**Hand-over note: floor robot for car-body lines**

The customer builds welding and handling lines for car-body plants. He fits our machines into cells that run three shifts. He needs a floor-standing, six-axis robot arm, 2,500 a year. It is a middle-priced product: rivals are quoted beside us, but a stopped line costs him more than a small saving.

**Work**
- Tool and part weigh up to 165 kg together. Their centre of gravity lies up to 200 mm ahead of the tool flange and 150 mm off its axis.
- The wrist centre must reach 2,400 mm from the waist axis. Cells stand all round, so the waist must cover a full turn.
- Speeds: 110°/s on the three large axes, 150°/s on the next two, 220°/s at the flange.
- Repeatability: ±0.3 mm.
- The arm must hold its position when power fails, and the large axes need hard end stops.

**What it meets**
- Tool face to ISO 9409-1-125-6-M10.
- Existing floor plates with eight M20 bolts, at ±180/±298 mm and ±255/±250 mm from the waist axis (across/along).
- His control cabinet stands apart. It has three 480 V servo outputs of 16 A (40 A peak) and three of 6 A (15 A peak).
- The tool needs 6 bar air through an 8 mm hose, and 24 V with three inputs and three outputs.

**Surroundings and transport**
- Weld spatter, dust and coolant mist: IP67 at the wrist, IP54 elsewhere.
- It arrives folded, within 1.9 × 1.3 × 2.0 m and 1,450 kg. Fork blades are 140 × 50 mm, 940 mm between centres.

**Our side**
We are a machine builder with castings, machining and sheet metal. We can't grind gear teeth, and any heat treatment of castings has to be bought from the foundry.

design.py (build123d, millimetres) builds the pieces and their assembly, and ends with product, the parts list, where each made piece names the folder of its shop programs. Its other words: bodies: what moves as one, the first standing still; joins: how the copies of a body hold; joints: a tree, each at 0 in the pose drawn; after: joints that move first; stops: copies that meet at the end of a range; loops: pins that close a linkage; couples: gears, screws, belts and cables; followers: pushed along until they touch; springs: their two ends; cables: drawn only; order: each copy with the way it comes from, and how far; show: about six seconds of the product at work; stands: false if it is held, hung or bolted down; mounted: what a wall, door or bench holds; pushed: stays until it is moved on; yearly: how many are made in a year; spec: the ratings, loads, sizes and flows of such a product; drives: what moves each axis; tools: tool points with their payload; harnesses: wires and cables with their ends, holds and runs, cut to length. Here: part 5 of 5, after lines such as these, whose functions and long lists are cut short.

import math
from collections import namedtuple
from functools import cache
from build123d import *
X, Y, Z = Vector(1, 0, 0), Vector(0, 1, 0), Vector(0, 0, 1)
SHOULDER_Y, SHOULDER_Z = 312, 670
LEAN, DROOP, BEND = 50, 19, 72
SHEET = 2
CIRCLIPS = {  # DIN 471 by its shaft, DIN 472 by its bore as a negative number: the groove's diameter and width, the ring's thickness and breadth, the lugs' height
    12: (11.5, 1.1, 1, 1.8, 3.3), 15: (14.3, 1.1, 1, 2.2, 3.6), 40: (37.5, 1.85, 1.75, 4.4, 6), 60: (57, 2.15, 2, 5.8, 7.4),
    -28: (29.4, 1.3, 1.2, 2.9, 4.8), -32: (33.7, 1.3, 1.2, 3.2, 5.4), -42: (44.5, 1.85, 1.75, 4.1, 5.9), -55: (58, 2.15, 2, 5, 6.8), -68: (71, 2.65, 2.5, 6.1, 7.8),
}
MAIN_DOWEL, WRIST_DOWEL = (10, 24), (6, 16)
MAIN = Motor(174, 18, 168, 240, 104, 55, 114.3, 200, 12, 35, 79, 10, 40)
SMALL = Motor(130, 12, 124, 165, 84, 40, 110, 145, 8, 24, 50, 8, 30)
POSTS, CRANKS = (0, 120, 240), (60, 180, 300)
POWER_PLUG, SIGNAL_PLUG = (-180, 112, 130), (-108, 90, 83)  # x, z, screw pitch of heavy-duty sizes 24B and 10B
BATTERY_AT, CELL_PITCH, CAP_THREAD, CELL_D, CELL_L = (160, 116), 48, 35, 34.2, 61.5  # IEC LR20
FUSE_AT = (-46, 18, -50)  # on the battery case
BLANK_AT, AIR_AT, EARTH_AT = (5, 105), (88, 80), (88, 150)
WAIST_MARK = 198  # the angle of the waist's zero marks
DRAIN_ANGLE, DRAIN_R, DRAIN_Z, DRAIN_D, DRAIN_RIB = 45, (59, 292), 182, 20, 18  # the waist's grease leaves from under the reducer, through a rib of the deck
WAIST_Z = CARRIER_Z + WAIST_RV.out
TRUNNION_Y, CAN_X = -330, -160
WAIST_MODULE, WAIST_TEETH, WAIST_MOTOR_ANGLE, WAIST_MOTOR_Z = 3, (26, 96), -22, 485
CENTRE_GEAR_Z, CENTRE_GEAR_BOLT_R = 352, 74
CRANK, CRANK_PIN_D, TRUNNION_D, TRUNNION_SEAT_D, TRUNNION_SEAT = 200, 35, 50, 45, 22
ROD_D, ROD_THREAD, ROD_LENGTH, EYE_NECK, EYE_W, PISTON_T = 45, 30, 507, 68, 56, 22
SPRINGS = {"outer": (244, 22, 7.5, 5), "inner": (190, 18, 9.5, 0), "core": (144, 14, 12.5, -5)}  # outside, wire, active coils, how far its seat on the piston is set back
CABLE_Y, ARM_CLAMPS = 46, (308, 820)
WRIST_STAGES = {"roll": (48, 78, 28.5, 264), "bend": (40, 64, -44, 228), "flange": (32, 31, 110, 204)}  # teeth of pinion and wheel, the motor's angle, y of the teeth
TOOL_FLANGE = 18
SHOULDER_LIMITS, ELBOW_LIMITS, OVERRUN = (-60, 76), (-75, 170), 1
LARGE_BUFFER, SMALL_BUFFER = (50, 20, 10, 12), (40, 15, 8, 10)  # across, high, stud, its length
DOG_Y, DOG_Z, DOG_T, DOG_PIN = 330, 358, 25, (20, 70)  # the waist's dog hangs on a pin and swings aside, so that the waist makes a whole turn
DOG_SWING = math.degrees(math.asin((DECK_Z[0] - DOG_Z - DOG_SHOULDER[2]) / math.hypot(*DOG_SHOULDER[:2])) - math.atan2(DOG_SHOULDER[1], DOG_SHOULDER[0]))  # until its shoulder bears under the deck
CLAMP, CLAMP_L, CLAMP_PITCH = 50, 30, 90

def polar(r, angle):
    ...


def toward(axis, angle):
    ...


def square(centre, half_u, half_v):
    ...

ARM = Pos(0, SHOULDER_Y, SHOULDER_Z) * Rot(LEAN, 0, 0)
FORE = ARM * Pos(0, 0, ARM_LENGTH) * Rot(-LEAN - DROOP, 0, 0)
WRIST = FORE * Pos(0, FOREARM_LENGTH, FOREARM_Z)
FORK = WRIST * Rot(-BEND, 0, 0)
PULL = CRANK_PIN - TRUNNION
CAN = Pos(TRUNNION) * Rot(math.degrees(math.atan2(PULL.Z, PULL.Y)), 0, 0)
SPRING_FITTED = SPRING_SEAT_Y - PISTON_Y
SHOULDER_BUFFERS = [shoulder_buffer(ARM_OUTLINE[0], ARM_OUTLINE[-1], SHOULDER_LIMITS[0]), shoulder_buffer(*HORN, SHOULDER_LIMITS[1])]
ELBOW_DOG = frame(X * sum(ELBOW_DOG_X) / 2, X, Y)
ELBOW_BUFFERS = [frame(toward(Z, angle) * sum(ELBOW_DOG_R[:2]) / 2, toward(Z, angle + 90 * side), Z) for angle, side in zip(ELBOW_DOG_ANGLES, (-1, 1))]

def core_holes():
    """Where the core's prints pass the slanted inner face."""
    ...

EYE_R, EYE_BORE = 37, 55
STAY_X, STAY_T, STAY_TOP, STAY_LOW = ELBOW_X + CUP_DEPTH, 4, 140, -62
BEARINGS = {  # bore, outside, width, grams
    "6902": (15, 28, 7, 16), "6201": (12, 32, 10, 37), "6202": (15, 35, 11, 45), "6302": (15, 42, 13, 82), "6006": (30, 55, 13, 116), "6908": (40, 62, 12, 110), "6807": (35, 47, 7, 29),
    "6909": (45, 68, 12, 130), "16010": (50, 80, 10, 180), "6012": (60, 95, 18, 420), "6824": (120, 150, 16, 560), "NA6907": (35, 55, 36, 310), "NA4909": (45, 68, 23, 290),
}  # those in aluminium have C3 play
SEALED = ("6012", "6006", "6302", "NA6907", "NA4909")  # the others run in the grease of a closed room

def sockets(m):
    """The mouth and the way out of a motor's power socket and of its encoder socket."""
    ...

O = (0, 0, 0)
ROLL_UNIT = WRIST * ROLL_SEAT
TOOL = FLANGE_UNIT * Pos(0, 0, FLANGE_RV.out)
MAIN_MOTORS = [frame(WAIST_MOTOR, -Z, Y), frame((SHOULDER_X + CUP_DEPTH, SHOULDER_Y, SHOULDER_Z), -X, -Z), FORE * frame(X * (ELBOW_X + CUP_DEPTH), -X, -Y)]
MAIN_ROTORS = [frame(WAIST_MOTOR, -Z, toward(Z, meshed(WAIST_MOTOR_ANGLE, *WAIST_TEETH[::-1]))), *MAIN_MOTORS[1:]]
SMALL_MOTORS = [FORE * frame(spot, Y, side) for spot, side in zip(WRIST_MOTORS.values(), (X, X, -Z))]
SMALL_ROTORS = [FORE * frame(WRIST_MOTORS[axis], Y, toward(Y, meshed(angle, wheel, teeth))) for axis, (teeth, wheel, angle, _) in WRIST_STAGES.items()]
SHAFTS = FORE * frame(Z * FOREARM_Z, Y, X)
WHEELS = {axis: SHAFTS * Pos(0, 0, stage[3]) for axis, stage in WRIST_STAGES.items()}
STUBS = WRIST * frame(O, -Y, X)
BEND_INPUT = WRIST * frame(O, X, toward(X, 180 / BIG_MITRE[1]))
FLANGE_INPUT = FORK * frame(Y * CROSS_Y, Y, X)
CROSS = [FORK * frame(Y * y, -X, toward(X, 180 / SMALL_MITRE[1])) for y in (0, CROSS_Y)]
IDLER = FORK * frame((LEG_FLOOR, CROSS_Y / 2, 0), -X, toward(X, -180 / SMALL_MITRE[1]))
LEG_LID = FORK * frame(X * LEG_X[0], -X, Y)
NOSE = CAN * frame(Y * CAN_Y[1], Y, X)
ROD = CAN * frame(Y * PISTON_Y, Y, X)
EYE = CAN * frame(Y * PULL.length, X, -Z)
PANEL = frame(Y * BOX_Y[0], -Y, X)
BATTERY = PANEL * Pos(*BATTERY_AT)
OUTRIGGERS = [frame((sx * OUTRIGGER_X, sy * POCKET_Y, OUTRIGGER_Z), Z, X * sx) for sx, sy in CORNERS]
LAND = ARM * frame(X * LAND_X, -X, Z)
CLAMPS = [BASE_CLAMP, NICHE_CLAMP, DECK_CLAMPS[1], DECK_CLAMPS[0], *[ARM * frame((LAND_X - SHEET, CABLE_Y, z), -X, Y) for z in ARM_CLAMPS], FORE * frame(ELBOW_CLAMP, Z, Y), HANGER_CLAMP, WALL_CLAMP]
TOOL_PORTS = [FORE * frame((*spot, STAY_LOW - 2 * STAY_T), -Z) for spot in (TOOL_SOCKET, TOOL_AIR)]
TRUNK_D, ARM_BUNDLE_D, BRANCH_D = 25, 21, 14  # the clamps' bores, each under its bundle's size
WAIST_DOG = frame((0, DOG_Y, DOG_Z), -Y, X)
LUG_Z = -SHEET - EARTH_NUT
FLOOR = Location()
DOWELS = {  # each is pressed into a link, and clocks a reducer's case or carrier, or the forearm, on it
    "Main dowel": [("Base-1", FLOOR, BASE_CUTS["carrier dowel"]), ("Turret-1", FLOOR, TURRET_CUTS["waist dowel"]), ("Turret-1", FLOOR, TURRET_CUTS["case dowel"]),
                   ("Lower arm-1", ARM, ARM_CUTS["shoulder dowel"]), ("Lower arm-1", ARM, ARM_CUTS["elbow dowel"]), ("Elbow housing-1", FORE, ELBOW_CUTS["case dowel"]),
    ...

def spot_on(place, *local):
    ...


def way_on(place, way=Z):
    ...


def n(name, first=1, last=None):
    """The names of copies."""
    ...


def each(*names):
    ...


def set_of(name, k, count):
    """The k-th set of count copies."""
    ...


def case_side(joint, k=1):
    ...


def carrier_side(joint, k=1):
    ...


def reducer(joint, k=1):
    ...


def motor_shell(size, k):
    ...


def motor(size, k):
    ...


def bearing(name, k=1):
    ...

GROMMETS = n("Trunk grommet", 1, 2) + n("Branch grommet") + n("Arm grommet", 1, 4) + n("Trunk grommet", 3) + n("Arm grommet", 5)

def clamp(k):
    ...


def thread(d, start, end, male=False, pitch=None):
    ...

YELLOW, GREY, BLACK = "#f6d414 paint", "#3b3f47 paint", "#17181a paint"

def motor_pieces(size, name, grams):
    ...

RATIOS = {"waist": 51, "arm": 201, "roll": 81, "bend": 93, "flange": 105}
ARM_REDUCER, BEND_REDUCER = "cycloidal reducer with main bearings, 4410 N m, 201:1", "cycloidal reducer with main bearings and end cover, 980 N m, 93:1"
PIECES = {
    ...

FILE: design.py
    "Bend cap": {"bought": BEND_REDUCER, "material": "aluminium", "finish": YELLOW, "grams": 600, "threads": [thread(6, Z * 10, Z * 18)]},
    "Arm seal guard": {"bought": ARM_REDUCER, "material": "steel", "finish": BLACK, "grams": 1200},
    **motor_pieces("Main", "AC servomotor 480 V 5 kW, 30 N m at stall with 16 A, 4000 rpm at most, with shaft seal, 90 V spring brake and absolute encoder", (4200, 10500, 8300, 370, 3400, 250, 150, 1, 12)),
    **motor_pieces("Wrist", "AC servomotor 480 V 2.5 kW, 10 N m at stall with 6 A, 4000 rpm at most, with shaft seal, 90 V spring brake and absolute encoder", (1800, 3400, 2700, 200, 1300, 150, 90, 1, 9)),
    **{f"{part} ring {name}": {"bought": f"{'sealed' if name in SEALED else 'open'} {'needle' if name[0] == 'N' else 'ball'} bearing {name}, {bore} x {outside} x {width}" + ", relubricated through its inner ring" * (name[0] == "N"),
                               "material": "steel", "finish": "bright steel", "grams": round(share * grams)}
       for name, (bore, outside, width, grams) in BEARINGS.items() for part, share in (("Inner", 0.3), ("Outer", 0.7))},
    "Large mitre gear": {"bought": "hardened and ground mitre gear, module 2.5, 28 teeth, bore 35", "material": "steel", "finish": "bright steel"},
    "Small mitre gear": {"bought": "hardened and ground mitre gear, module 2, 20 teeth, bore 15", "material": "steel", "finish": "bright steel"},
    "Tube key": {"bought": "parallel key DIN6885 A 6 x 6 x 18", "material": "steel C45", "finish": "bright steel"},
    "Shaft key": {"bought": "parallel key DIN6885 A 5 x 5 x 14", "material": "steel C45", "finish": "bright steel"},
    "Coupling key": {"bought": "parallel key DIN6885 A 5 x 5 x 32", "material": "steel C45", "finish": "bright steel"},
    **{f"{use} circlip": {"bought": f"{'shaft circlip DIN 471' if d > 0 else 'bore circlip DIN 472'} {abs(d)} x {CIRCLIPS[d][2]}", "material": "spring steel", "finish": "blackened steel", "flexible": True}
       for use, d in (("Hub", 60), ("Large", 40), ("Cross", 15), ("Small", 12), ("Stub", -28), ("Idler", -32), ("Bend wheel", -42), ("Roll wheel", -55), ("Side", -68))},
    **{f"{size} shim": {"bought": f"shim ring DIN 988 {name}", "material": "steel", "finish": "bright steel"} for size, name in (("Large", "35 x 45 x 0.5"), ("Small", "15 x 21 x 0.5"))},
    "Stub bush": {"bought": "drawn cup needle bearing HK1712, 17 x 23 x 12", "material": "steel", "finish": "bright steel", "grams": 12},
    "Steady bush": {"bought": "oiled sintered bush 17 x 20 x 20", "material": "sintered bronze", "finish": "bronze"},
    "Pipe bush": {"bought": "bell-mouth cable bush for a pipe of 86 bore", "material": "PA6", "finish": "black plastic"},
    "Side seal": {"bought": "rotary shaft seal 45 x 62 x 7, type A", "material": "rubber NBR", "finish": "black rubber"},
    "Pipe seal": {"bought": "rotary shaft seal 100 x 130 x 12, type A", "material": "rubber NBR", "finish": "black rubber"},
    "Tube seal": {"bought": "rotary shaft seal 50 x 100 x 10, type A", "material": "rubber NBR", "finish": "black rubber"},
    "Rod wiper": {"bought": "press-in wiper seal 45 x 55 x 7", "material": "rubber NBR", "finish": "black rubber"},
    "Forearm O-ring": {"bought": "O-ring 165 x 2", "material": "rubber NBR", "finish": "black rubber"},
    "Leg O-ring": {"bought": "O-ring 140 x 2", "material": "rubber NBR", "finish": "black rubber"},
    "Side O-ring": {"bought": "O-ring 41 x 2", "material": "rubber NBR", "finish": "black rubber"},
    **{f"{axis} pinion bolt": {"bought": f"ISO10642 M8x{length}", "finish": "blackened steel"} for axis, length in (("Waist", 70), ("Roll", 80), ("Bend", 40), ("Flange", 20))},
    **{f"{use} end washer": {"bought": f"countersunk shaft end washer 9 x {m.shaft + 10} x 5", "material": "steel", "finish": "blackened steel"} for use, m in (("Waist", MAIN), ("Wrist", SMALL))},
    **{name: {"bought": f"ISO2338 {d}x{length}"} for name, (d, length) in (("Main dowel", MAIN_DOWEL), ("Wrist dowel", WRIST_DOWEL), ("Dog pin", DOG_PIN))},
    **{f"{joint} buffer": {"bought": f"rubber-metal stop buffer {d} x {height}, stud M{stud}", "material": "rubber NBR", "finish": "black rubber", "threads": [thread(stud, O, Z * -length, True)]}
       for joint, (d, height, stud, length) in (("Shoulder", LARGE_BUFFER), ("Elbow", SMALL_BUFFER))},
    "Forearm washer": {"bought": "ISO7089 M10", "finish": "blackened steel"},
    "Neck washer": {"bought": "ISO7089 M8", "finish": "blackened steel"},
    "Grease plug": {"bought": "ISO4026 M10x12", "finish": "blackened steel"},
    "Drain plug": {"bought": "hexagon socket pipe plug M20 x 1.5", "material": "steel", "finish": "blackened steel", "threads": [thread(DRAIN_D, O, Z * -12, True)]},
    "Wrist grease plug": {"bought": "ISO4026 M6x8", "finish": "blackened steel"},
    **{f"{use} lock screw": {"bought": "ISO4026 M8x12", "finish": "blackened steel"} for use in ("Rod", "Dog")},
    "Clinch nut": {"bought": "CLINCH M6"},
    "Earth washer": {"bought": "serrated lock washer DIN 6798 A 6.4", "material": "spring steel", "finish": "zinc steel"},
    "Panel nut": {"bought": "ISO4032 M4"},
    "Earth nut": {"bought": "ISO4032 M6"},
    "Piston nut": {"bought": "locking hexagon nut M30 x 2", "material": "steel", "finish": "zinc steel", "threads": [thread(ROD_THREAD, O, Z * 24)]},
    "Crank washer": {"bought": "shaft end washer 11 x 46 x 4", "material": "steel", "finish": "blackened steel"},
    "Lifting eye": {"bought": "eye bolt DIN580 M16, 700 kg", "material": "steel", "finish": "blackened steel", "threads": [thread(16, O, Z * -27, True)]},
    "Turret eye": {"bought": "eye bolt DIN580 M12, 340 kg", "material": "steel", "finish": "zinc steel", "threads": [thread(12, O, Z * -20.5, True)]},
    "Grease nipple": {"bought": "cone lubricator M6, short", "material": "steel", "finish": "zinc steel", "threads": [thread(6, O, Z * -5.5, True)]},
    "Core plug": {"bought": "hole plug 70", "material": "rubber NBR", "finish": "black rubber"},
    **{f"{use} {part}": {"bought": name, "material": material, "finish": finish}
       for use, name in (("Power", "heavy-duty modular bulkhead connector 24B, 40 poles, 690 V: twelve of 40 A, the others 16 A"), ("Signal", "heavy-duty bulkhead connector 10B, 75 poles, 5 A"))
       for part, material, finish in (("socket", "aluminium", "#b9bec4 paint"), ("insert", "PC", "#55585c plastic"))},
    "Battery case": {"bought": "panel battery case for four D cells in series", "material": "ABS", "finish": "black plastic",
                     "threads": [thread(CAP_THREAD, (*spot, 4), (*spot, -4), pitch=1.5) for spot in square((0, 0), CELL_PITCH / 2, CELL_PITCH / 2)]},
    "Battery cap": {"bought": "panel battery case for four D cells in series", "material": "ABS", "finish": "#c9c9c4 plastic", "threads": [thread(CAP_THREAD, Z * 4, -Z, True, 1.5)]},
    "Cell fuse": {"bought": "resettable fuse 0.5 A 30 V, potted, with leads", "material": "PA6", "finish": "black plastic", "grams": 4},
    "Cell": {"bought": "alkaline cell LR20, 1.5 V", "material": "steel", "finish": "zinc steel", "grams": 140},
    **{piece: {"bought": name, "material": "brass", "finish": "nickel", "threads": [thread(16, O, Z * -14, True, 1.5)]}
       for piece, name in (("Air inlet", "push-in bulkhead union for 8 mm hose"), ("Air outlet", "push-in bulkhead union for 8 mm hose, long"), ("Tool socket", "M12 bulkhead feed-through, 12 poles"))},
    "Bulkhead nut": {"bought": "thin lock nut M16 x 1.5", "material": "brass", "finish": "nickel", "threads": [thread(16, O, Z * 5, pitch=1.5)]},
    **{f"{use} grommet": {"bought": f"split cable clamp insert 50 x 50, bore {d}", "material": "rubber NBR", "finish": "black rubber"} for use, d in (("Trunk", TRUNK_D), ("Branch", BRANCH_D), ("Arm", ARM_BUNDLE_D))},
}
PIECES["Balancer rod"]["threads"] = [thread(ROD_THREAD, Z * -5, Z * -50, True), thread(ROD_THREAD, Z * (ROD_LENGTH + 5), Z * (ROD_LENGTH + 28), True)]
PIECES["Main motor rotor"]["threads"] = [thread(8, Z * MAIN.reach, Z * (MAIN.reach - 20))]
PIECES["Wrist motor rotor"]["threads"] = [thread(8, Z * SMALL.reach, Z * (SMALL.reach - 20))]
PIECES["Ball cage 6302"] = PIECES["Inner ring 6302"] | {"grams": 5}
PIECES["Rod eye"]["threads"] = [thread(ROD_THREAD, Y * -EYE_NECK, Y * -EYE_BORE / 2)]

ELBOW_CASE_BOLTS = n("Arm case bolt", 25, 37) + n("Rim bolt", 1, 11)
BODIES = {
    "base": each("Base"),
    "turret": [*each("Turret", "Cable guard", "Turret eye", "Pipe seal", "Outer ring 6824", "Dog pin", "Dog lock screw", "Zero plate"), *case_side("Waist"), *case_side("Arm", 1), *motor_shell("Main", 1), *motor_shell("Main", 2),
               *n("Waist case bolt", 1, 24), *n("Arm case bolt", 1, 24), *n("Main motor bolt", 1, 8), *n("Guard screw", 1, 2), *n("Trunnion pin", 1, 2), *n("Trunnion screw", 1, 8),
               *n("Inner ring NA4909", 1, 2), *n("Grease nipple", 1, 2), *n("Grease nipple", 6, 7), *n("Grease plug", 3), *n("Main dowel", 2, 3), *n("Shoulder buffer", 1, 2), *clamp(2), *clamp(3), *clamp(4), *clamp(9)],
    "lower arm": [*each("Lower arm", "Cable plate", "Cable cover", "Crank pin", "Crank washer", "Crank screw", "Inner ring NA6907"), *carrier_side("Arm", 1), *carrier_side("Arm", 2),
                  *n("Shoulder bolt", 1, 18), *n("Shoulder main bolt", 1, 6), *n("Elbow bolt", 1, 18), *n("Elbow main bolt", 1, 6), *n("Grease plug", 1, 2), *n("Core plug", 1, 2),
                  *n("Plate screw", 1, 5), *n("Cover screw", 1, 4), *n("Grease nipple", 8), *n("Main dowel", 4, 5), *clamp(5), *clamp(6)],
    "forearm": [*each("Elbow housing", "Drain screw", "Forearm", "Forearm O-ring", "Tube seal", "Hood", "Hood stay", "Clamp bracket", "Air outlet", "Tool socket", "Outer ring 6012"), *case_side("Arm", 2), *carrier_side("Roll"),
                *motor_shell("Main", 3), *motor_shell("Wrist", 1), *motor_shell("Wrist", 2), *motor_shell("Wrist", 3), *ELBOW_CASE_BOLTS, *n("Main motor bolt", 9, 12),
                *n("Wrist motor bolt", 1, 12), *n("Forearm bolt", 1, 12), *n("Hood screw", 1, 5), *n("Bracket screw", 1, 4), *n("Roll carrier bolt", 1, 9), *n("Grease nipple", 3, 4), *n("Bulkhead nut", 2, 3), *n("Clinch nut", 1, 6), *clamp(7),
                *each("Elbow dog", "Clamp roof", "Bearing retainer", "Wrist dowel"), *n("Dog bolt", 1, 3), *n("Elbow buffer", 1, 2), *n("Roof screw", 1, 2), *n("Retainer screw", 1, 6), *n("Forearm washer", 1, 12), *n("Main dowel", 6, 7), *n("Grease nipple", 9)],
    "wrist": [*each("Wrist neck", "Wrist grease plug", "Pinion cartridge", "Outer ring 6909", "Outer ring 16010", "Side circlip", "Side seal"), *case_side("Roll"), *carrier_side("Bend"), *n("Neck bolt", 1, 12), *n("Cartridge screw", 1, 4),
              *n("Outer ring 6908", 1, 2), *n("Bend carrier bolt", 1, 9), *n("Neck washer", 1, 12), *n("Wrist dowel", 2, 3), *n("Wrist grease plug", 3)],
    "fork": [*each("Wrist fork", "Bend cap", "Leg cover", "Leg O-ring", "Idler pin", "Inner ring 6201", "Inner ring 6909", "Outer ring 6807"), *case_side("Bend"), *case_side("Flange"), *n("Bend case bolt", 1, 12), *n("Flange case bolt", 1, 8),
             *n("Side cartridge", 1, 2), *n("Side cartridge screw", 1, 8), *n("Outer ring 6202", 1, 4), *n("Leg cover screw", 1, 8), *n("Small circlip"), *n("Grease nipple", 5), *n("Wrist dowel", 4, 5),
             *n("Grease nipple", 10), *n("Wrist grease plug", 4), *n("Side O-ring", 1, 2)],
    "tool": [*each("Tool flange"), *carrier_side("Flange"), *n("Tool flange bolt", 1, 6), *n("Wrist grease plug", 2), *n("Wrist dowel", 6)],
    "waist dog": each("Waist dog"),
    "balancer": [*each("Balancer can", "Balancer nose", "Rod guide", "Rod wiper", "Balancer lid", "Can plug", "Outer spring", "Inner spring", "Core spring"), *n("Nose bolt", 1, 8), *n("Lid screw", 1, 2), *n("Outer ring NA4909", 1, 2),
                 *n("Rod bush", 1, 2), *n("Guide screw", 1, 4), *n("Grease nipple", 11)],
    "balancer rod": each("Balancer rod", "Piston", "Piston nut", "Rod eye", "Rod lock screw", "Outer ring NA6907") + n("Crank spacer", 1, 2),
    "centre gear": [*each("Centre gear", "Waist input", "Inner ring 6824"), *n("Centre gear bolt", 1, 6)],
    "waist rotor": each("Main motor rotor", "Waist pinion", "Waist end washer", "Waist pinion bolt"),
    "shoulder rotor": ["Main motor rotor-2", "Arm input-1", "Draw bolt-1"],
    "elbow rotor": ["Main motor rotor-3", "Arm input-2", "Draw bolt-2"],
    **{f"{axis} rotor": [f"Wrist motor rotor-{k}", f"{axis.capitalize()} pinion-1", f"Wrist end washer-{k}", f"{axis.capitalize()} pinion bolt-1"] for k, axis in enumerate(WRIST_STAGES, 1)},
    "roll shaft": [*each("Roll tube", "Roll wheel", "Roll input", "Inner ring 6012", "Outer ring 6006", "Hub circlip", "Roll wheel circlip"), *n("Tube key", 1, 2)],
    "bend shaft": [*each("Bend tube", "Bend wheel", "Bend stub", "Large mitre gear", "Large shim", "Large circlip", "Stub bush", "Steady bush", "Stub circlip", "Outer ring 6902", "Inner ring 6006", "Outer ring 6302", "Bend wheel circlip"),
                   *n("Tube key", 3, 5), *n("Inner ring 6908", 1, 2)],
    "bend input": ["Bend input-1", "Large mitre gear-2", "Large shim-2", "Tube key-6", "Inner ring 16010-1"],
    "flange shaft": [*each("Inner shaft", "Flange wheel", "Flange stub", "Coupling", "Coupling key", "Shaft key", "Small mitre gear", "Small shim", "Inner ring 6302", "Inner ring 6902"), *n("Shaft key", 3, 4)],
    **{f"{which} cross shaft": [f"Cross shaft-{k}", f"Cross gear-{k}", f"Small mitre gear-{k + 1}", f"Small shim-{k + 1}", f"Cross circlip-{k}", *set_of("Shaft key", k + 2, 2), *set_of("Inner ring 6202", k, 2)]
       for k, which in ((1, "upper"), (2, "lower"))},
    "idler": each("Idler gear", "Outer ring 6201", "Idler circlip"),
    "flange input": ["Flange input-1", "Small mitre gear-4", "Small shim-4", "Shaft key-2", "Inner ring 6807-1"],
}
# The wrist's axes are coupled: a roll carries all three shafts round, a bend the flange shaft, and their motors turn along.
CAGES = {**{f"{axis} motor cage": n("Wrist motor bearing", 2 * k - 1) for k, axis in enumerate(WRIST_STAGES, 1)}, "flange motor rear cage": n("Wrist motor bearing", 6), "flange shaft cage": each("Ball cage 6302")}
BODIES |= {"forearm": [copy for copy in BODIES["forearm"] if [copy] not in CAGES.values()], **CAGES}


def hinge(name, parent, place, way=Z, moves=None, **more):
    return {"name": name, "type": "hinge", "on": parent, "moves": moves or name, "at": spot_on(place), "axis": way_on(place, way), **more}


def rod_travel(lean):
    """How far the balancer's rod has come out, with the lower arm at this angle from upright."""
    return math.dist(polar(CRANK, lean), (SHOULDER_Y - TRUNNION_Y, 0)) - PULL.length


# The controller's limits end each range; on the first three axes a stop lies just beyond them.
JOINTS = [
    hinge("waist", "base", Pos(0, 0, WAIST_Z), Z, "turret", range=[-180, 180]),
    hinge("shoulder", "turret", ARM, -X, "lower arm", range=[LEAN + limit for limit in SHOULDER_LIMITS]),
    hinge("elbow", "lower arm", FORE, X, "forearm", range=[LEAN + DROOP + limit for limit in ELBOW_LIMITS]),
    hinge("roll", "forearm", ROLL_UNIT, -Z, "wrist", range=[-360, 360]),
    hinge("bend", "wrist", WRIST, X, "fork", range=[BEND - 125, BEND + 125]),
    hinge("flange", "fork", TOOL, Z, "tool", range=[-360, 360]),
    hinge("waist dog", "turret", WAIST_DOG, range=[-DOG_SWING, DOG_SWING]),
    hinge("balancer", "turret", CAN, X),
    hinge("balancer rod", "balancer", NOSE, range=[rod_travel(0), rod_travel(SHOULDER_LIMITS[1])]) | {"type": "slide"},
    hinge("centre gear", "turret", Pos(0, 0, CENTRE_GEAR_Z)),
    hinge("waist rotor", "turret", MAIN_ROTORS[0], -Z),
    hinge("shoulder rotor", "turret", MAIN_ROTORS[1]),
    hinge("elbow rotor", "forearm", MAIN_ROTORS[2]),
    *[hinge(f"{axis} motor cage", "forearm", place) for axis, place in zip(WRIST_STAGES, SMALL_ROTORS)],
    hinge("flange motor rear cage", "flange motor cage", SMALL_ROTORS[2]),
    *[hinge(f"{axis} rotor", cage, place) for axis, cage, place in zip(WRIST_STAGES, ("roll motor cage", "bend motor cage", "flange motor rear cage"), SMALL_ROTORS)],
    hinge("roll shaft", "wrist", ROLL_UNIT, -Z),
    hinge("bend shaft", "wrist", STUBS, -Z),
    hinge("flange shaft cage", "wrist", WHEELS["bend"]),
    hinge("flange shaft", "flange shaft cage", WHEELS["bend"]),
    hinge("bend input", "wrist", BEND_INPUT),
    hinge("upper cross shaft", "fork", CROSS[0]),
    hinge("idler", "fork", IDLER),
    hinge("lower cross shaft", "fork", CROSS[1]),
    hinge("flange input", "fork", FLANGE_INPUT),
]
STOPS = [
    *[{"joint": "waist dog", "at": side * DOG_SWING, "between": ["Waist dog-1", "Turret-1"]} for side in (-1, 1)],
    *[{"joint": joint, "at": pose + limit + math.copysign(OVERRUN, limit), "between": [f"{joint.capitalize()} buffer-{k}", "Lower arm-1"]}
      for joint, pose, limits in (("shoulder", LEAN, SHOULDER_LIMITS), ("elbow", LEAN + DROOP, ELBOW_LIMITS)) for k, limit in enumerate(limits, 1)],
]


def couple(follows, drive, ratio, follower, driver, **more):
    return {"follows": follows, "drive": drive, "ratio": ratio, "between": [follower, driver], **more}


COUPLES = [
    couple("centre gear", "waist", -RATIOS["waist"], "Waist input-1", "Waist carrier-1", unit=True),
    couple("waist rotor", "centre gear", -WAIST_TEETH[1] / WAIST_TEETH[0], "Waist pinion-1", "Centre gear-1"),
    couple("shoulder rotor", "shoulder", RATIOS["arm"], "Arm input-1", "Arm carrier-1", unit=True),
    couple("elbow rotor", "elbow", RATIOS["arm"], "Arm input-2", "Arm carrier-2", unit=True),
    couple("roll shaft", "roll", -RATIOS["roll"] - 1, "Roll input-1", "Roll carrier-1", unit=True),
    couple("bend input", "bend", -RATIOS["bend"], "Bend input-1", "Bend cap-1", unit=True),
    couple("bend shaft", "bend input", 1, "Large mitre gear-1", "Large mitre gear-2"),
    couple("flange input", "flange", RATIOS["flange"], "Flange input-1", "Flange carrier-1", unit=True),
    couple("lower cross shaft", "flange input", -1, "Small mitre gear-3", "Small mitre gear-4"),
    couple("idler", "lower cross shaft", -1, "Idler gear-1", "Cross gear-2"),
    couple("upper cross shaft", "idler", -1, "Cross gear-1", "Idler gear-1"),
    couple("flange shaft", "upper cross shaft", 1, "Small mitre gear-1", "Small mitre gear-2"),
    *[couple(f"{axis} rotor", f"{axis} shaft", -wheel / teeth, f"{axis.capitalize()} pinion-1", f"{axis.capitalize()} wheel-1") for axis, (teeth, wheel, _, _) in WRIST_STAGES.items()],
    couple("flange shaft cage", "bend", -1, "Small mitre gear-1", "Small mitre gear-2"),
    couple("flange motor rear cage", "flange shaft cage", -WRIST_STAGES["flange"][1] / WRIST_STAGES["flange"][0], "Flange pinion-1", "Flange wheel-1"),
    *[couple(f"{axis} motor cage", "roll", -wheel / teeth, f"{axis.capitalize()} pinion-1", f"{axis.capitalize()} wheel-1") for axis, (teeth, wheel, _, _) in WRIST_STAGES.items()],
]

SEATED = [  # each bearing, its shaft and its housing
    ("6824-1", "Centre gear-1", "Turret-1"), ("6012-1", "Roll wheel-1", "Forearm-1"), ("6006-1", "Bend tube-1", "Roll wheel-1"), ("6302-1", "Inner shaft-1", "Bend wheel-1"),
    ("6908-1", "Bend stub-1", "Pinion cartridge-1"), ("6908-2", "Bend stub-1", "Pinion cartridge-1"), ("6902-1", "Flange stub-1", "Bend stub-1"),
    *[(f"6202-{k}", f"Cross shaft-{(k + 1) // 2}", f"Side cartridge-{(k + 1) // 2}") for k in range(1, 5)], ("6201-1", "Idler pin-1", "Idler gear-1"), ("6807-1", "Flange input-1", "Wrist fork-1"), ("16010-1", "Bend input-1", "Wrist neck-1"),
]
PRESSED = [
    ("Cable pipe-1", "Base-1"), ("Pipe seal-1", "Turret-1"), ("Tube seal-1", "Forearm-1"), *[(part, "Rod guide-1") for part in ("Rod bush-1", "Rod bush-2", "Rod wiper-1")], ("Idler pin-1", "Wrist fork-1"), ("Stub bush-1", "Bend stub-1"),
    ("Roll wheel-1", "Roll tube-1"), ("Roll input-1", "Roll tube-1"), ("Bend wheel-1", "Bend tube-1"), ("Flange wheel-1", "Inner shaft-1"), ("Coupling-1", "Flange stub-1"),
    ("Cross gear-1", "Cross shaft-1"), ("Cross gear-2", "Cross shaft-2"), *zip(n("Clinch nut", 1, 8), each("Hood stay") * 2 + each("Clamp bracket") * 4 + each("Trunk hanger") * 2),
    ("Large mitre gear-1", "Bend stub-1"), ("Large mitre gear-2", "Bend input-1"), *zip(n("Small mitre gear", 1, 4), ("Flange stub-1", "Cross shaft-1", "Cross shaft-2", "Flange input-1")),
    ("Crank spacer-1", "Rod eye-1"), ("Crank spacer-2", "Rod eye-1"), ("Side seal-1", "Wrist neck-1"), ("Pipe bush-1", "Cable pipe-1"), ("Pipe bush-2", "Cable pipe-1"), ("Dog pin-1", "Turret-1"),
    *[(f"{name}-{k}", link) for name, places in DOWELS.items() for k, (link, _, _) in enumerate(places, 1)],
    ("Outer ring NA6907-1", "Rod eye-1"), ("Outer ring 6909-1", "Wrist neck-1"), *[(outer, "Balancer can-1") for outer in n("Outer ring NA4909", 1, 2)],  # their inner rings are slip fits
    *[pair for name, shaft, housing in SEATED for pair in ((f"Inner ring {name}", shaft), (f"Outer ring {name}", housing))],
]

GLUED = [("Cell fuse-1", "Battery case-1"), ("Steady bush-1", "Bend tube-1"), ("Tube key-4", "Bend tube-1"), ("Rating plate-1", "Base-1"), ("Zero plate-1", "Waist case-1")]  # no hub covers that key


def put(names, place=None, way=Z, travel=60):
    names = [names] if isinstance(names, str) else names
    return {"put": names} if place is None else {"put": names, "from": way_on(place, way), "travel": travel}


def guide(names, place, *moves):
    """Puts it in by several straight moves, given from its place outward."""
    return {"put": names, "path": [way_on(place, move) for move in moves]}


def group(name, *steps):
    return {"group": name, "steps": list(steps)}


def clamp_steps(k):
    """The split grommet goes round the harness, and the saddle over it."""
    return [put(names, CLAMPS[k - 1]) for names in (GROMMETS[k - 1], f"Cable saddle-{k}", set_of("Saddle screw", k, 2))]


def motor_group(axis, size, k, washer, place):
    return group(f"{axis} motor", put(motor(size, k)), *[put(name, place, Z, 90) for name in (f"{axis.capitalize()} pinion-1", washer, f"{axis.capitalize()} pinion bolt-1")])


def cross_group(k):
    place = CROSS[k - 1]
    return group(
        f"cross shaft {k}", put(f"Side cartridge-{k}"), put(f"Side O-ring-{k}", place, -Z), put(bearing("6202", 2 * k - 1), place, -Z), put(bearing("6202", 2 * k), place), put(f"Cross shaft-{k}", place, -Z, 100), put(f"Small shim-{k + 1}", place, -Z),
        put(set_of("Shaft key", k + 2, 2), place, X), put(f"Cross gear-{k}", place), put(f"Cross circlip-{k}", place), put(f"Small mitre gear-{k + 1}", place, -Z))


ORDER = [  # on trestles, since the waist is bolted from below
    put("Base-1"), put("Cable pipe-1", FLOOR), put(["Pipe bush-2", "Main dowel-1"], FLOOR), put("Pipe bush-1", FLOOR, -Z), put("Waist stop-1", FLOOR), put(n("Stop bolt", 1, 4), FLOOR),
    put("Drain plug-1", FLOOR, toward(Z, DRAIN_ANGLE)), group("trunk hanger", put("Trunk hanger-1"), put(n("Clinch nut", 7, 8), FLOOR, -Y)),
    group("waist reducer", put(reducer("Waist")), put("Centre gear-1", FLOOR), put(n("Centre gear bolt", 1, 6), FLOOR), put(bearing("6824"), FLOOR), put("Zero plate-1", FLOOR, toward(Z, WAIST_MARK))),
    group("turret", put("Turret-1"), put(["Pipe seal-1", "Main dowel-2", "Waist dog-1"], FLOOR, -Z, 120), put("Dog pin-1", FLOOR, Y, 80), put("Dog lock screw-1", FLOOR, -Z), put("Main dowel-3", FLOOR, -X),
          *[put(f"Shoulder buffer-{k}", place) for k, place in enumerate(SHOULDER_BUFFERS, 1)], put("@waist reducer", FLOOR, -Z, 120), put(n("Waist case bolt", 1, 24), FLOOR, -Z, 90),
          put("Grease nipple-1", FLOOR), put("Grease nipple-2", FLOOR, X), put("Grease plug-3", FLOOR, X)),
    put("@turret", FLOOR, Z, 250), put(n("Waist carrier bolt", 1, 18), FLOOR, -Z, 80),
    # The harness is drawn up through the cable pipe now, plug by plug, with all clamps open; its upper part follows the links as they go on.
    guide(["@trunk hanger"], FLOOR, Z * -20, Y * -40, X * -130, Z * -200), put(n("Hanger screw", 1, 2), FLOOR, -Z), *[step for k in (1, 8, 2, 3, 9, 4) for step in clamp_steps(k)],
    motor_group("waist", "Main", 1, "Waist end washer-1", MAIN_ROTORS[0]),
    put("@waist motor", FLOOR, Z, 160), put(set_of("Main motor bolt", 1, 4), FLOOR),
    put(reducer("Arm", 1), FLOOR, -X, 80), put(set_of("Arm case bolt", 1, 24), FLOOR, X), put(motor("Main", 2), FLOOR, X, 120), put(set_of("Main motor bolt", 2, 4), FLOOR, X), put("Draw bolt-1", FLOOR, -X, 80),
    group("lower arm", put("Lower arm-1"), put(n("Core plug", 1, 2), ARM * core_holes()[0]), put(n("Grease plug", 1, 2), FLOOR, -X), put(n("Main dowel", 4, 5), FLOOR, X), put("Cable plate-1", LAND), put(n("Plate screw", 1, 5), LAND)),
    put("@lower arm", FLOOR, -X, 30), put(n("Shoulder bolt", 1, 18) + n("Shoulder main bolt", 1, 6), FLOOR, -X, 150),
    group("rod guide", put("Rod guide-1"), put("Rod bush-1", NOSE, -Z), put("Rod bush-2", NOSE), put(["Rod wiper-1", "Grease nipple-11"], NOSE)),
    group("balancer nose", put("Balancer nose-1"), put("@rod guide", NOSE, Z, 290), put(n("Guide screw", 1, 4), NOSE)),
    group("rod eye", put("Rod eye-1"), put(bearing("NA6907"), EYE), put("Crank spacer-1", EYE), put("Crank spacer-2", EYE, -Z)),
    group("balancer", put("Balancer rod-1"), put("Piston-1", ROD, -Z), put("Piston nut-1", ROD, -Z), *[put(f"{which} spring-1", ROD, Z, 550) for which in ("Core", "Inner", "Outer")],
          put("@balancer nose", ROD, Z, 440), put("@rod eye", ROD), put("Rod lock screw-1", EYE), put("Balancer can-1", ROD, -Z, 450), put(n("Nose bolt", 1, 8), NOSE),
          put(bearing("NA4909", 1), CAN, -X), put(bearing("NA4909", 2), CAN, X), put("Balancer lid-1", CAN, -Y), put([*n("Lid screw", 1, 2), "Can plug-1"], CAN, -Y)),
    put("@balancer", CAN, -Y, 700), put("Trunnion pin-1", FLOOR, -X, 80), put("Trunnion pin-2", FLOOR, X, 80),
    put([*n("Trunnion screw", 1, 4), "Grease nipple-6"], FLOOR, -X), put([*n("Trunnion screw", 5, 8), "Grease nipple-7"], FLOOR, X),
    # The crank pin goes in with the lower arm upright, where a jack in the can's rear opening pushes the rod out the last bit; it is listed in the folded pose
    put("Crank pin-1", FLOOR, -X, 180), put("Grease nipple-8", FLOOR, -X), *[guide(each(name), FLOOR, X * 26, (0, 60, -50), Y * 450) for name in ("Crank washer", "Crank screw")],

    group("clamp bracket", put("Clamp bracket-1"), put(n("Clinch nut", 3, 6), FORE, -Z)),
    group("elbow dog", put("Elbow dog-1"), *[put(f"Elbow buffer-{k}", FORE * ELBOW_DOG * place) for k, place in enumerate(ELBOW_BUFFERS, 1)]),
    group("hood stay", put("Hood stay-1"), put(n("Clinch nut", 1, 2), FORE, Y), put(each("Tool socket", "Air outlet"), FORE, -Z), put(n("Bulkhead nut", 2, 3), FORE)),
    *[motor_group(axis, "Wrist", k, f"Wrist end washer-{k}", SMALL_ROTORS[k - 1]) for k, axis in enumerate(WRIST_STAGES, 1)],
    group("elbow", put("Elbow housing-1"), put("Main dowel-6", FORE, -X), put(reducer("Arm", 2), FORE, -X, 80), put(ELBOW_CASE_BOLTS, FORE, X),
          put("@elbow dog", FORE, -X), put(n("Dog bolt", 1, 3), FORE, -X), put("Grease nipple-3", FORE, X), put(["Grease nipple-4", "Drain screw-1", "Main dowel-7"], FORE, Y),
          put(motor("Main", 3), FORE, X, 120), put(set_of("Main motor bolt", 3, 4), FORE, X), put("Draw bolt-2", FORE, -X, 80),
          *[step for k, axis in enumerate(WRIST_STAGES, 1) for step in (put(f"@{axis} motor", FORE, -Y, 125), put(set_of("Wrist motor bolt", k, 4), FORE, -Y, 40))],
          put("@hood stay", FORE, -Y, 120), put(n("Bracket screw", 1, 2), FORE, X), put("@clamp bracket", FORE, -X), put(n("Bracket screw", 3, 4), FORE, -X)),
    put("@elbow", FLOOR, X, 40), put(n("Elbow bolt", 1, 18) + n("Elbow main bolt", 1, 6), FLOOR, -X, 80),
    group("roll wheel", put("Roll wheel-1"), put(bearing("6006"), SHAFTS, -Z), put("Roll wheel circlip-1", SHAFTS, -Z), put("Bearing retainer-1", SHAFTS), put(bearing("6012"), SHAFTS), put("Hub circlip-1", SHAFTS)),
    group("roll shaft", put("Roll tube-1"), put("Tube key-1", SHAFTS, X), put("@roll wheel", SHAFTS, -Z)),
    group("bend shaft", put("Bend tube-1"), put("Steady bush-1", SHAFTS, Z, 400), put("Tube key-4", SHAFTS, X)),
    group("inner shaft", put("Inner shaft-1"), put("Coupling key-1", SHAFTS, X)),
    group("forearm", put("Forearm-1"), put("Forearm O-ring-1", SHAFTS, -Z), put("Grease nipple-9", FORE, toward(Y, CRANKS[0])),
          put("@roll shaft", SHAFTS, -Z, 720), put(n("Retainer screw", 1, 6), SHAFTS, -Z), put(["Tube seal-1", "Wrist dowel-1"], SHAFTS), put("Tube key-2", SHAFTS, X),
          put(reducer("Roll"), SHAFTS), put(n("Roll carrier bolt", 1, 9), SHAFTS, Z, 120),
          put("@bend shaft", SHAFTS, Z, 830), guide(["Tube key-3"], SHAFTS, X * 4, Z * -40), put("Bend wheel-1", SHAFTS, -Z), put(bearing("6302") + each("Ball cage 6302"), SHAFTS, -Z), put("Bend wheel circlip-1", SHAFTS, -Z),
          put("@inner shaft", SHAFTS, Z, 870), put("Shaft key-1", SHAFTS, X), put("Flange wheel-1", SHAFTS, -Z)),
    put("@forearm", SHAFTS, Z, 130), *[guide(set_of(name, k, 6), FORE, Y * 60, way * 150) for name in ("Forearm washer", "Forearm bolt") for k, way in ((1, Z), (2, -Z))],

    group("bend stub", put("Bend stub-1"), put(["Stub bush-1", "Large shim-1"], STUBS, -Z), put(bearing("6902"), STUBS, Z, 100), put("Stub circlip-1", STUBS, Z, 100), put("Tube key-5", STUBS, X), put("Large mitre gear-1", STUBS, -Z)),
    group("flange stub", put("Flange stub-1"), put("Small shim-1", STUBS, -Z), put("Shaft key-3", STUBS, X), put("Small mitre gear-1", STUBS, -Z)),
    group("pinion cartridge", put("Pinion cartridge-1"), put(bearing("6908", 1), STUBS, -Z), put(bearing("6908", 2), STUBS), put("@bend stub", STUBS, -Z, 230), put("Large circlip-1", STUBS),
          put("@flange stub", STUBS, -Z, 200), guide(n("Shaft key", 4), STUBS, X * 4, Z * 100), put("Coupling-1", STUBS, Z, 100)),
    cross_group(1), cross_group(2),
    group("leg cover", put("Leg cover-1"), put("Leg O-ring-1", LEG_LID, -Z)),
    group("idler", put("Idler gear-1"), put(bearing("6201"), IDLER), put("Idler circlip-1", IDLER)),
    group("bend reducer", put(reducer("Bend")), put(bearing("16010"), BEND_INPUT, -Z), put("Large shim-2", BEND_INPUT, -Z), put("Tube key-6", BEND_INPUT, X), put("Large mitre gear-2", BEND_INPUT, -Z)),
    group("flange reducer", put(reducer("Flange")), put(bearing("6807"), FLANGE_INPUT, -Z), put("Small shim-4", FLANGE_INPUT, -Z), put("Shaft key-2", FLANGE_INPUT, X), put("Small mitre gear-4", FLANGE_INPUT, -Z)),
    group("tool flange", put("Tool flange-1"), put("Wrist dowel-6", TOOL, -Z)),
    group("wrist", put("Wrist neck-1"), put(["Wrist grease plug-1", "Wrist grease plug-3"], WRIST), put(bearing("6909"), WRIST, X, 130), put("Side circlip-1", WRIST, X, 130), put("Side seal-1", WRIST, -X), put("Wrist dowel-2", STUBS),
          put("@pinion cartridge", STUBS, Z, 240), put(n("Cartridge screw", 1, 4), STUBS), put("Wrist fork-1", FORK, Y, 180), put(n("Wrist dowel", 3, 4), FORK, X), put("Wrist dowel-5", TOOL),
          put("Grease nipple-10", FORK, -Y, 20), put("Wrist grease plug-4", FORK),
          put("@bend reducer", FORK, X, 90), put(n("Bend carrier bolt", 1, 9), FORK, X, 90), put("Bend cap-1", FORK, X), put([*n("Bend case bolt", 1, 12), "Grease nipple-5"], FORK, X),
          put("@cross shaft 1", FORK, -X, 110), put("@cross shaft 2", FORK, -X, 110), put(n("Side cartridge screw", 1, 8), FORK, -X), put("Idler pin-1", IDLER), put("@idler", IDLER),
          put("Small circlip-1", IDLER), put("@leg cover", LEG_LID), put(n("Leg cover screw", 1, 8), LEG_LID),
          put("@flange reducer", TOOL), put(n("Flange case bolt", 1, 8), TOOL), put("@tool flange", TOOL), put([*n("Tool flange bolt", 1, 6), "Wrist grease plug-2"], TOOL)),
    put("@wrist", SHAFTS, Z, 80), *[guide(set_of(name, k, 6), FORE, Y * 50, way * 200) for name in ("Neck washer", "Neck bolt") for k, way in ((1, Z), (2, -Z))],

    *clamp_steps(5), *clamp_steps(6), *clamp_steps(7),
    put("Clamp roof-1", FORE), put(n("Roof screw", 1, 2), FORE, Z, 80), put("Base hatch-1", FLOOR, Y), put(n("Hatch screw", 1, 4), FLOOR, Y),
    group("connector box", put("Connector box-1"), put(each("Power socket", "Power insert"), PANEL), put(each("Signal socket", "Signal insert"), PANEL), put(each("Blank plate", "Battery case"), PANEL, Z, 80), put("Cell fuse-1", PANEL, -Z),
          put("Earth washer-1", PANEL), put([*n("Panel screw", 1, 16), "Earth stud-1", "Air inlet-1"], PANEL), put([*n("Panel nut", 1, 16), "Earth nut-1", "Bulkhead nut-1"], PANEL, -Z),
          put("Earth washer-3", PANEL, -Z), put("Earth nut-2", PANEL, -Z)),
    put("@connector box", PANEL, Z, 100), put("Shelf-1", FLOOR, Z), put(n("Box screw", 1, 2), FLOOR, -X), put("Earth washer-2", FLOOR, X), put(n("Box screw", 3, 5), FLOOR, X),
    put("Cable bridge-1", PANEL), put(n("Bridge screw", 1, 2), FLOOR), put(n("Cell", 1, 4), PANEL, Z, 80), put(n("Battery cap", 1, 4), PANEL),
    put("Cable cover-1", LAND), put(n("Cover screw", 1, 4), LAND), put("Cable guard-1", FLOOR, -X, 110), put([*n("Guard screw", 1, 2), "Turret eye-1", "Rating plate-1"], FLOOR, -X),
    put("Hood-1", FORE, Z - Y, 450), put(n("Hood screw", 1, 3), FORE, -X, 30), put(n("Hood screw", 4, 5), FORE, -Y),
    *[step for k in range(1, 5) for step in (group(f"pocket {k}", put(f"Outrigger-{k}"), put(f"Fork pocket-{k}", OUTRIGGERS[k - 1], X)), put(f"@pocket {k}", OUTRIGGERS[k - 1], X, 120),
                                             guide(set_of("Outrigger bolt", k, 2), OUTRIGGERS[k - 1], Z * 160, X * 400))],
    put(n("Lifting eye", 1, 4), FLOOR, Z, 110),
]

# The controller stands in a cabinet of its own, with the amplifiers and the stop chain, and feeds these rails through the two sockets in the base:
#   motors 1 to 3: 480 V, 1.9 N m/A: 16 A for the rated torque at stall, 39 A peak, 423 V of back EMF at 3685 rpm; one amplifier each, on 4 mm2 and 40 A contacts;
#   motors 4 to 6: 480 V, 1.7 N m/A: 6 A, 15 A peak, 383 V at 3730 rpm; one amplifier each, on 1.5 mm2 and 16 A contacts;
#   brakes: 90 V DC, 0.5 A each, from the brake outputs, which a stop cuts together with the amplifiers, on 0.5 mm2;
#   encoders: 5 V, 0.1 A each, with a serial pair to the axis card; 6 V from the four cells, fused at 0.5 A, keeps their turn counts;
#   tool: 24 V, 1 A on two cores each way, with three inputs and three outputs;  air: 6 bar.
MOTORS = [("Main", MAIN, k, place) for k, place in enumerate(MAIN_MOTORS, 1)] + [("Wrist", SMALL, k, place) for k, place in enumerate(SMALL_MOTORS, 1)]


def end(copy, by, place, at, out, **more):
    return {"on": copy, "by": by, "at": spot_on(place, *at), "out": way_on(place, out), **more}


def breakout(place, at, along):
    return {"at": spot_on(place, *at), "along": way_on(place, Vector(along).normalized())}


def via(place, *spots):
    return [spot_on(place, *spot) for spot in spots]


ENDS = {
    "power": end("Power socket-1", "heavy-duty 40", PANEL, (*POWER_PLUG[:2], -8), -Z, drawn="Power insert-1", amps=40, mm2=4),
    "signal": end("Signal socket-1", "heavy-duty 75", PANEL, (*SIGNAL_PLUG[:2], -8), -Z, drawn="Signal insert-1", amps=5),
    "cells": end("Battery case-1", "lead", BATTERY, (-46, 0, -50), -X),
    "fuse": end("Cell fuse-1", "lead", BATTERY, Vector(FUSE_AT) - X * 8, -X),
    "splices": {"by": "splice", **breakout(FLOOR, (-25, -385, 160), Y)},
    "earth": end("Earth stud-1", "ring M6", PANEL, (*EARTH_AT, LUG_Z), -X, row=[0, 1, 0], after="Earth nut-1"),
    "air in": end("Air inlet-1", "fitting", PANEL, (*AIR_AT, -SHEET - 14), -Z),
    "air out": end("Air outlet-1", "fitting", TOOL_PORTS[1], (0, 0, -STAY_T - 14), -Z),
    "tool": end("Tool socket-1", "M12 12", TOOL_PORTS[0], (0, 0, -STAY_T - 14), -Z),  # its 24 V fits no encoder
    **{f"{use} {axis}": end(f"{size} motor {part}-{k}", by, place, *socket, keyed="the insert's coding position" if use == "motor" else "numbered colour rings on plug and socket")
       for axis, (size, m, k, place) in enumerate(MOTORS, 1) for use, part, by, socket in zip(("motor", "encoder"), ("housing", "cap"), ("M23 6", "M12 8"), sockets(m))},
}
ENDS |= {name: plug | {"after": "Clamp roof-1"} for name, plug in ENDS.items() if name.startswith(("motor", "encoder", "tool", "air out"))}
HOLDS = {
    **{name: {"by": GROMMETS[k], "after": f"Cable saddle-{k + 1}", **breakout(CLAMPS[k], (0, 0, CLAMP / 2), Y)} for k, name in enumerate(("base", "niche", "branch", "deck", "arm low", "arm high", "elbow", "hanger", "wall"))},
    "stay": {"tie": "Hood stay-1", "after": "Clamp roof-1", **breakout(FORE, (-14, -126, STAY_TOP + 2 * STAY_T + 13), X)},
    "box fork": breakout(FLOOR, (0, -290, 153), Y),
    "wall fork": breakout(FLOOR, (-20, 84, 580), -Z),
    "motor fork": breakout(FLOOR, (315, 80, 465), (0.6, 0, 1)),
    "hood fork": breakout(FORE, (40, -126, 163), X),
}


def run(cover, *way):
    return {"via": list(way), "cover": cover} if cover else list(way)


RUNS = [
    run("ties", "power", 255, [-150, -385, 120], [-60, -360, 135], "box fork"), run("ties", "signal", 210, [-85, -375, 90], [-20, -340, 125], "box fork"),
    ["cells", 180, [30, -365, 130], "box fork"], ["fuse", 170, [30, -365, 142], "box fork"], ["splices", 103, "box fork"],
    ["earth", 195, [15, -400, 150], "box fork"], ["air in", 190, [60, -360, 100], "box fork"], run("sleeve", "box fork", 65, "base"),
    run("ties", "base", 322, [0, -150, 125], [0, -105, 50], [0, -50, 21], [0, -14, 36], "hanger"),
    # The waist twists only the straight stretch between two clamps on its axis, whose cores slide in their sleeve: 365 degrees a metre; the encoder cables bear 400, the tool's 370.
    # The air hose has no strands to tire, and its polyurethane is sheared by 2.5 per cent.
    run("sleeve", "hanger", 534, [5, -5, 300], "niche"),
    run("ties", "niche", 236, [15, -5, 671], [0, 32, 686], [-14, 69, 671], "wall fork"), run("grey sleeve", "wall fork", 127, "wall"),
    run("sleeve", "wall fork", 360, [-28, 76, 500], [-10, 72, 460], [32, 72, 451], [140, 78, 438], "branch", 87, "motor fork"),
    run("sleeve", "motor fork", 285, [345, 60, 560], [335, 40, 660], "motor 1"), ["motor fork", 360, [335, 50, 550], [320, 0, 700], "encoder 1"],
    run("sleeve", "motor fork", 205, [325, 95, 520], [290, 150, 565], "motor 2"), ["motor fork", 250, [340, 100, 530], [336, 170, 598], "encoder 2"],
    run("grey sleeve", "wall", 305, [-18, 210, 436], [-55, 285, 436], "deck"),
    run("grey sleeve", "deck", 720, [-310, 335, 440], [-365, 400, 500], [-385, 350, 630], [-390, 235, 780], "arm low"),
    run("grey sleeve", "arm low", 545, *via(ARM, (-342, CABLE_Y, 420), (-338, CABLE_Y, 540), (-342, CABLE_Y, 665)), "arm high"),
    run("grey sleeve", "arm high", 770, [-440, -365, 1275], [-525, -305, 1300], [-490, -225, 1395], [-350, -245, 1505], "elbow"),
    run("grey sleeve", "elbow", 485, *via(FORE, (-125, 165, 263), (-107, 110, 260), (-107, -10, 242), (-80, -102, 196)), "stay"), ["stay", 55, "hood fork"],
    *[run("sleeve" * ("motor" in to), "hood fork", length, *via(FORE, *spots), to) for to, length, *spots in (
        ("motor 3", 170, (125, -112, 160)), ("encoder 3", 275, (160, -135, 150), (210, -75, 115)), ("motor 4", 265, (150, -115, 225), (185, -75, 278)), ("encoder 4", 155, (100, -112, 205)),
        ("motor 5", 180, (130, -90, 178)), ("encoder 5", 180, (100, -135, 135), (82, -100, 103)), ("motor 6", 270, (90, -126, 200), (45, -120, 235), (-15, -80, 212)),
        ("encoder 6", 305, (85, -122, 220), (10, -108, 272), (-60, -95, 284)), ("tool", 265, (90, -150, 120), (5, -165, 45)), ("air out", 300, (105, -160, 120), (40, -168, 20)))],
]
WIRES = [  # the M23 insert has its leading earth contact in third place
    *[[f"{net}{axis}" if net != "PE" else net, f"power.{6 * axis - 6 + pin}", f"motor {axis}.{pin}", f"{0.5 if 'BK' in net else 4 if axis < 4 else 1.5} mm2 flex PTFE 600 V {colour}", *amps]
      for axis in range(1, 7) for load in [16 if axis < 4 else 6]
      for pin, (net, colour, *amps) in enumerate((("U", "red", load), ("V", "white", load), ("PE", "green-yellow"), ("BK+", "brown", 0.5), ("BK-", "blue", 0.5), ("W", "black", load)), 1)],
    ["PE", "power.37", "earth.1", "4 mm2 flex green-yellow"],
    ["BAT", "cells.1", "fuse.1", "0.25 mm2 red", 0.01], ["6V", "fuse.2", "splices.1", "0.25 mm2 red", 0.01], ["0VB", "cells.2", "splices.2", "0.25 mm2 black", 0.01],
    # From the splices the cells reach all six encoders while the controller's cable is off; on 53 and 54 it reads their voltage.
    *[[net, f"splices.{k}", f"signal.{pin + k}", f"0.14 mm2 {colour}", 0.01] for k, net, colour in ((1, "6V", "red"), (2, "0VB", "black")) for pin in (*range(4, 42, 7), 52)],
]
ENCODER_CORES = (("5V", "red"), ("0V", "black"), ("SD", "white"), ("/SD", "brown"), ("6V", "pink"), ("0VB", "grey"), ("FG", "screen"))
TOOL_CORES = (("24V", "brown"), ("0V", "blue"), ("RI1", "white"), ("RI2", "green"), ("RI3", "yellow"), ("RO1", "grey"), ("RO2", "pink"), ("RO3", "red"), ("24V", "violet"), ("0V", "black"))
CABLES = [
    *[{"kind": "6x0.14 screened robot cable", "from": "signal", "to": f"encoder {axis}",
       "cores": [[net + str(axis) * ("SD" in net), str(7 * axis - 7 + pin), str(pin), colour, 0.1] for pin, (net, colour) in enumerate(ENCODER_CORES, 1)]} for axis in range(1, 7)],
    {"kind": "10x0.14 robot cable", "from": "signal", "to": "tool", "cores": [[net, str(42 + pin), str(pin), colour, 0.5 if "V" in net else 0.2] for pin, (net, colour) in enumerate(TOOL_CORES, 1)]},
    {"kind": "PU hose 8x5", "d": 8, "from": "air in", "to": "air out"},
]


def drive(joint, size, k, rated, peak, speed, **more):
    return {"joint": joint, "by": [f"{size} motor stator-{k}", f"{size} motor rotor-{k}"], "rated": rated, "peak": peak, "speed": speed, "brake": True, **more}


product = {
    "name": "Six-axis heavy payload robot, 165 kg",
    "yearly": 2500,
    "pieces": PIECES,
    "bodies": BODIES,
    "joins": [[a, b, "press"] for a, b in PRESSED] + [[f"Fork pocket-{k}", f"Outrigger-{k}", "weld"] for k in range(1, 5)]
    + [[a, b, "glue"] for a, b in GLUED] + [[plug, "Lower arm-1", "snap"] for plug in n("Core plug", 1, 2)],
    "joints": JOINTS,
    "stops": STOPS,
    "followers": [{"joint": "waist dog", "between": ["Waist dog-1", "Waist stop-1"], "pushed": True}],
    "loops": [{"between": ["balancer rod", "lower arm"], "at": spot_on(EYE), "axis": [1, 0, 0]}],
    "couples": COUPLES,
    "springs": [{"copy": f"{which.capitalize()} spring-1", "from": ["balancer rod", spot_on(ROD, 0, 0, -spring[3])], "to": ["balancer", spot_on(ROD, 0, 0, SPRING_FITTED)]} for which, spring in SPRINGS.items()],
    # Rated: the motor's torque by the whole ratio at 70 to 78 % efficiency, and no more than the reducer bears.
    # Weight and payload ask up to 8800 N m of the shoulder; the balancer leaves its drive about 3800 at most, reaching forward or leaning back.
    "drives": [
        drive("waist", "Main", 1, 4400, 11000, 110), drive("shoulder", "Main", 2, 4400, 11000, 110), drive("elbow", "Main", 3, 4400, 11000, 110),
        # The flange's motor turns with the roll as well as with the bend
        drive("roll", "Wrist", 1, 970, 2400, 150), drive("bend", "Wrist", 2, 980, 2400, 150, **{"with": "roll"}), drive("flange", "Wrist", 3, 600, 1500, 220, **{"with": "bend"}),
    ],
    "tools": [{"on": "Tool flange-1", "at": spot_on(TOOL, 0, 0, TOOL_FLANGE), "payload_kg": 165}],
    "harnesses": [{"name": "Arm", "after": "Waist carrier bolt-1", "ends": ENDS, "holds": HOLDS, "runs": RUNS, "wires": WIRES, "cables": CABLES}],
    "order": ORDER,
    "show": [
        {"move": {"shoulder": 45, "elbow": 70, "bend": 72}, "seconds": 1},
        {"move": {"waist": -70, "shoulder": 90, "elbow": 85, "bend": 6}, "seconds": 1.2},
        {"move": {"shoulder": 55, "elbow": 95, "roll": 90, "bend": 110, "flange": 120}, "seconds": 1},
        {"move": {"waist": 80, "roll": -60, "flange": -90}, "seconds": 1.6},
        {"move": {"shoulder": 85, "elbow": 75, "roll": 0, "bend": 11, "flange": 0}, "seconds": 1},
        {"move": {"waist": 0, "shoulder": 0, "elbow": 0, "bend": 0}, "seconds": 1.3},
    ],
    "stands": False,
    "mounted": ["Base-1"],
    "spec": {"grams": 1170000 + 30000, "volts": 480, "mates": [["Tool flange-1", "PCD 125"]],
             "flows": [{"of": "air", "bar": 6, "in": spot_on(PANEL, *AIR_AT, 14), "out": spot_on(TOOL_PORTS[1], 0, 0, 14), "bore": 5}]},
}
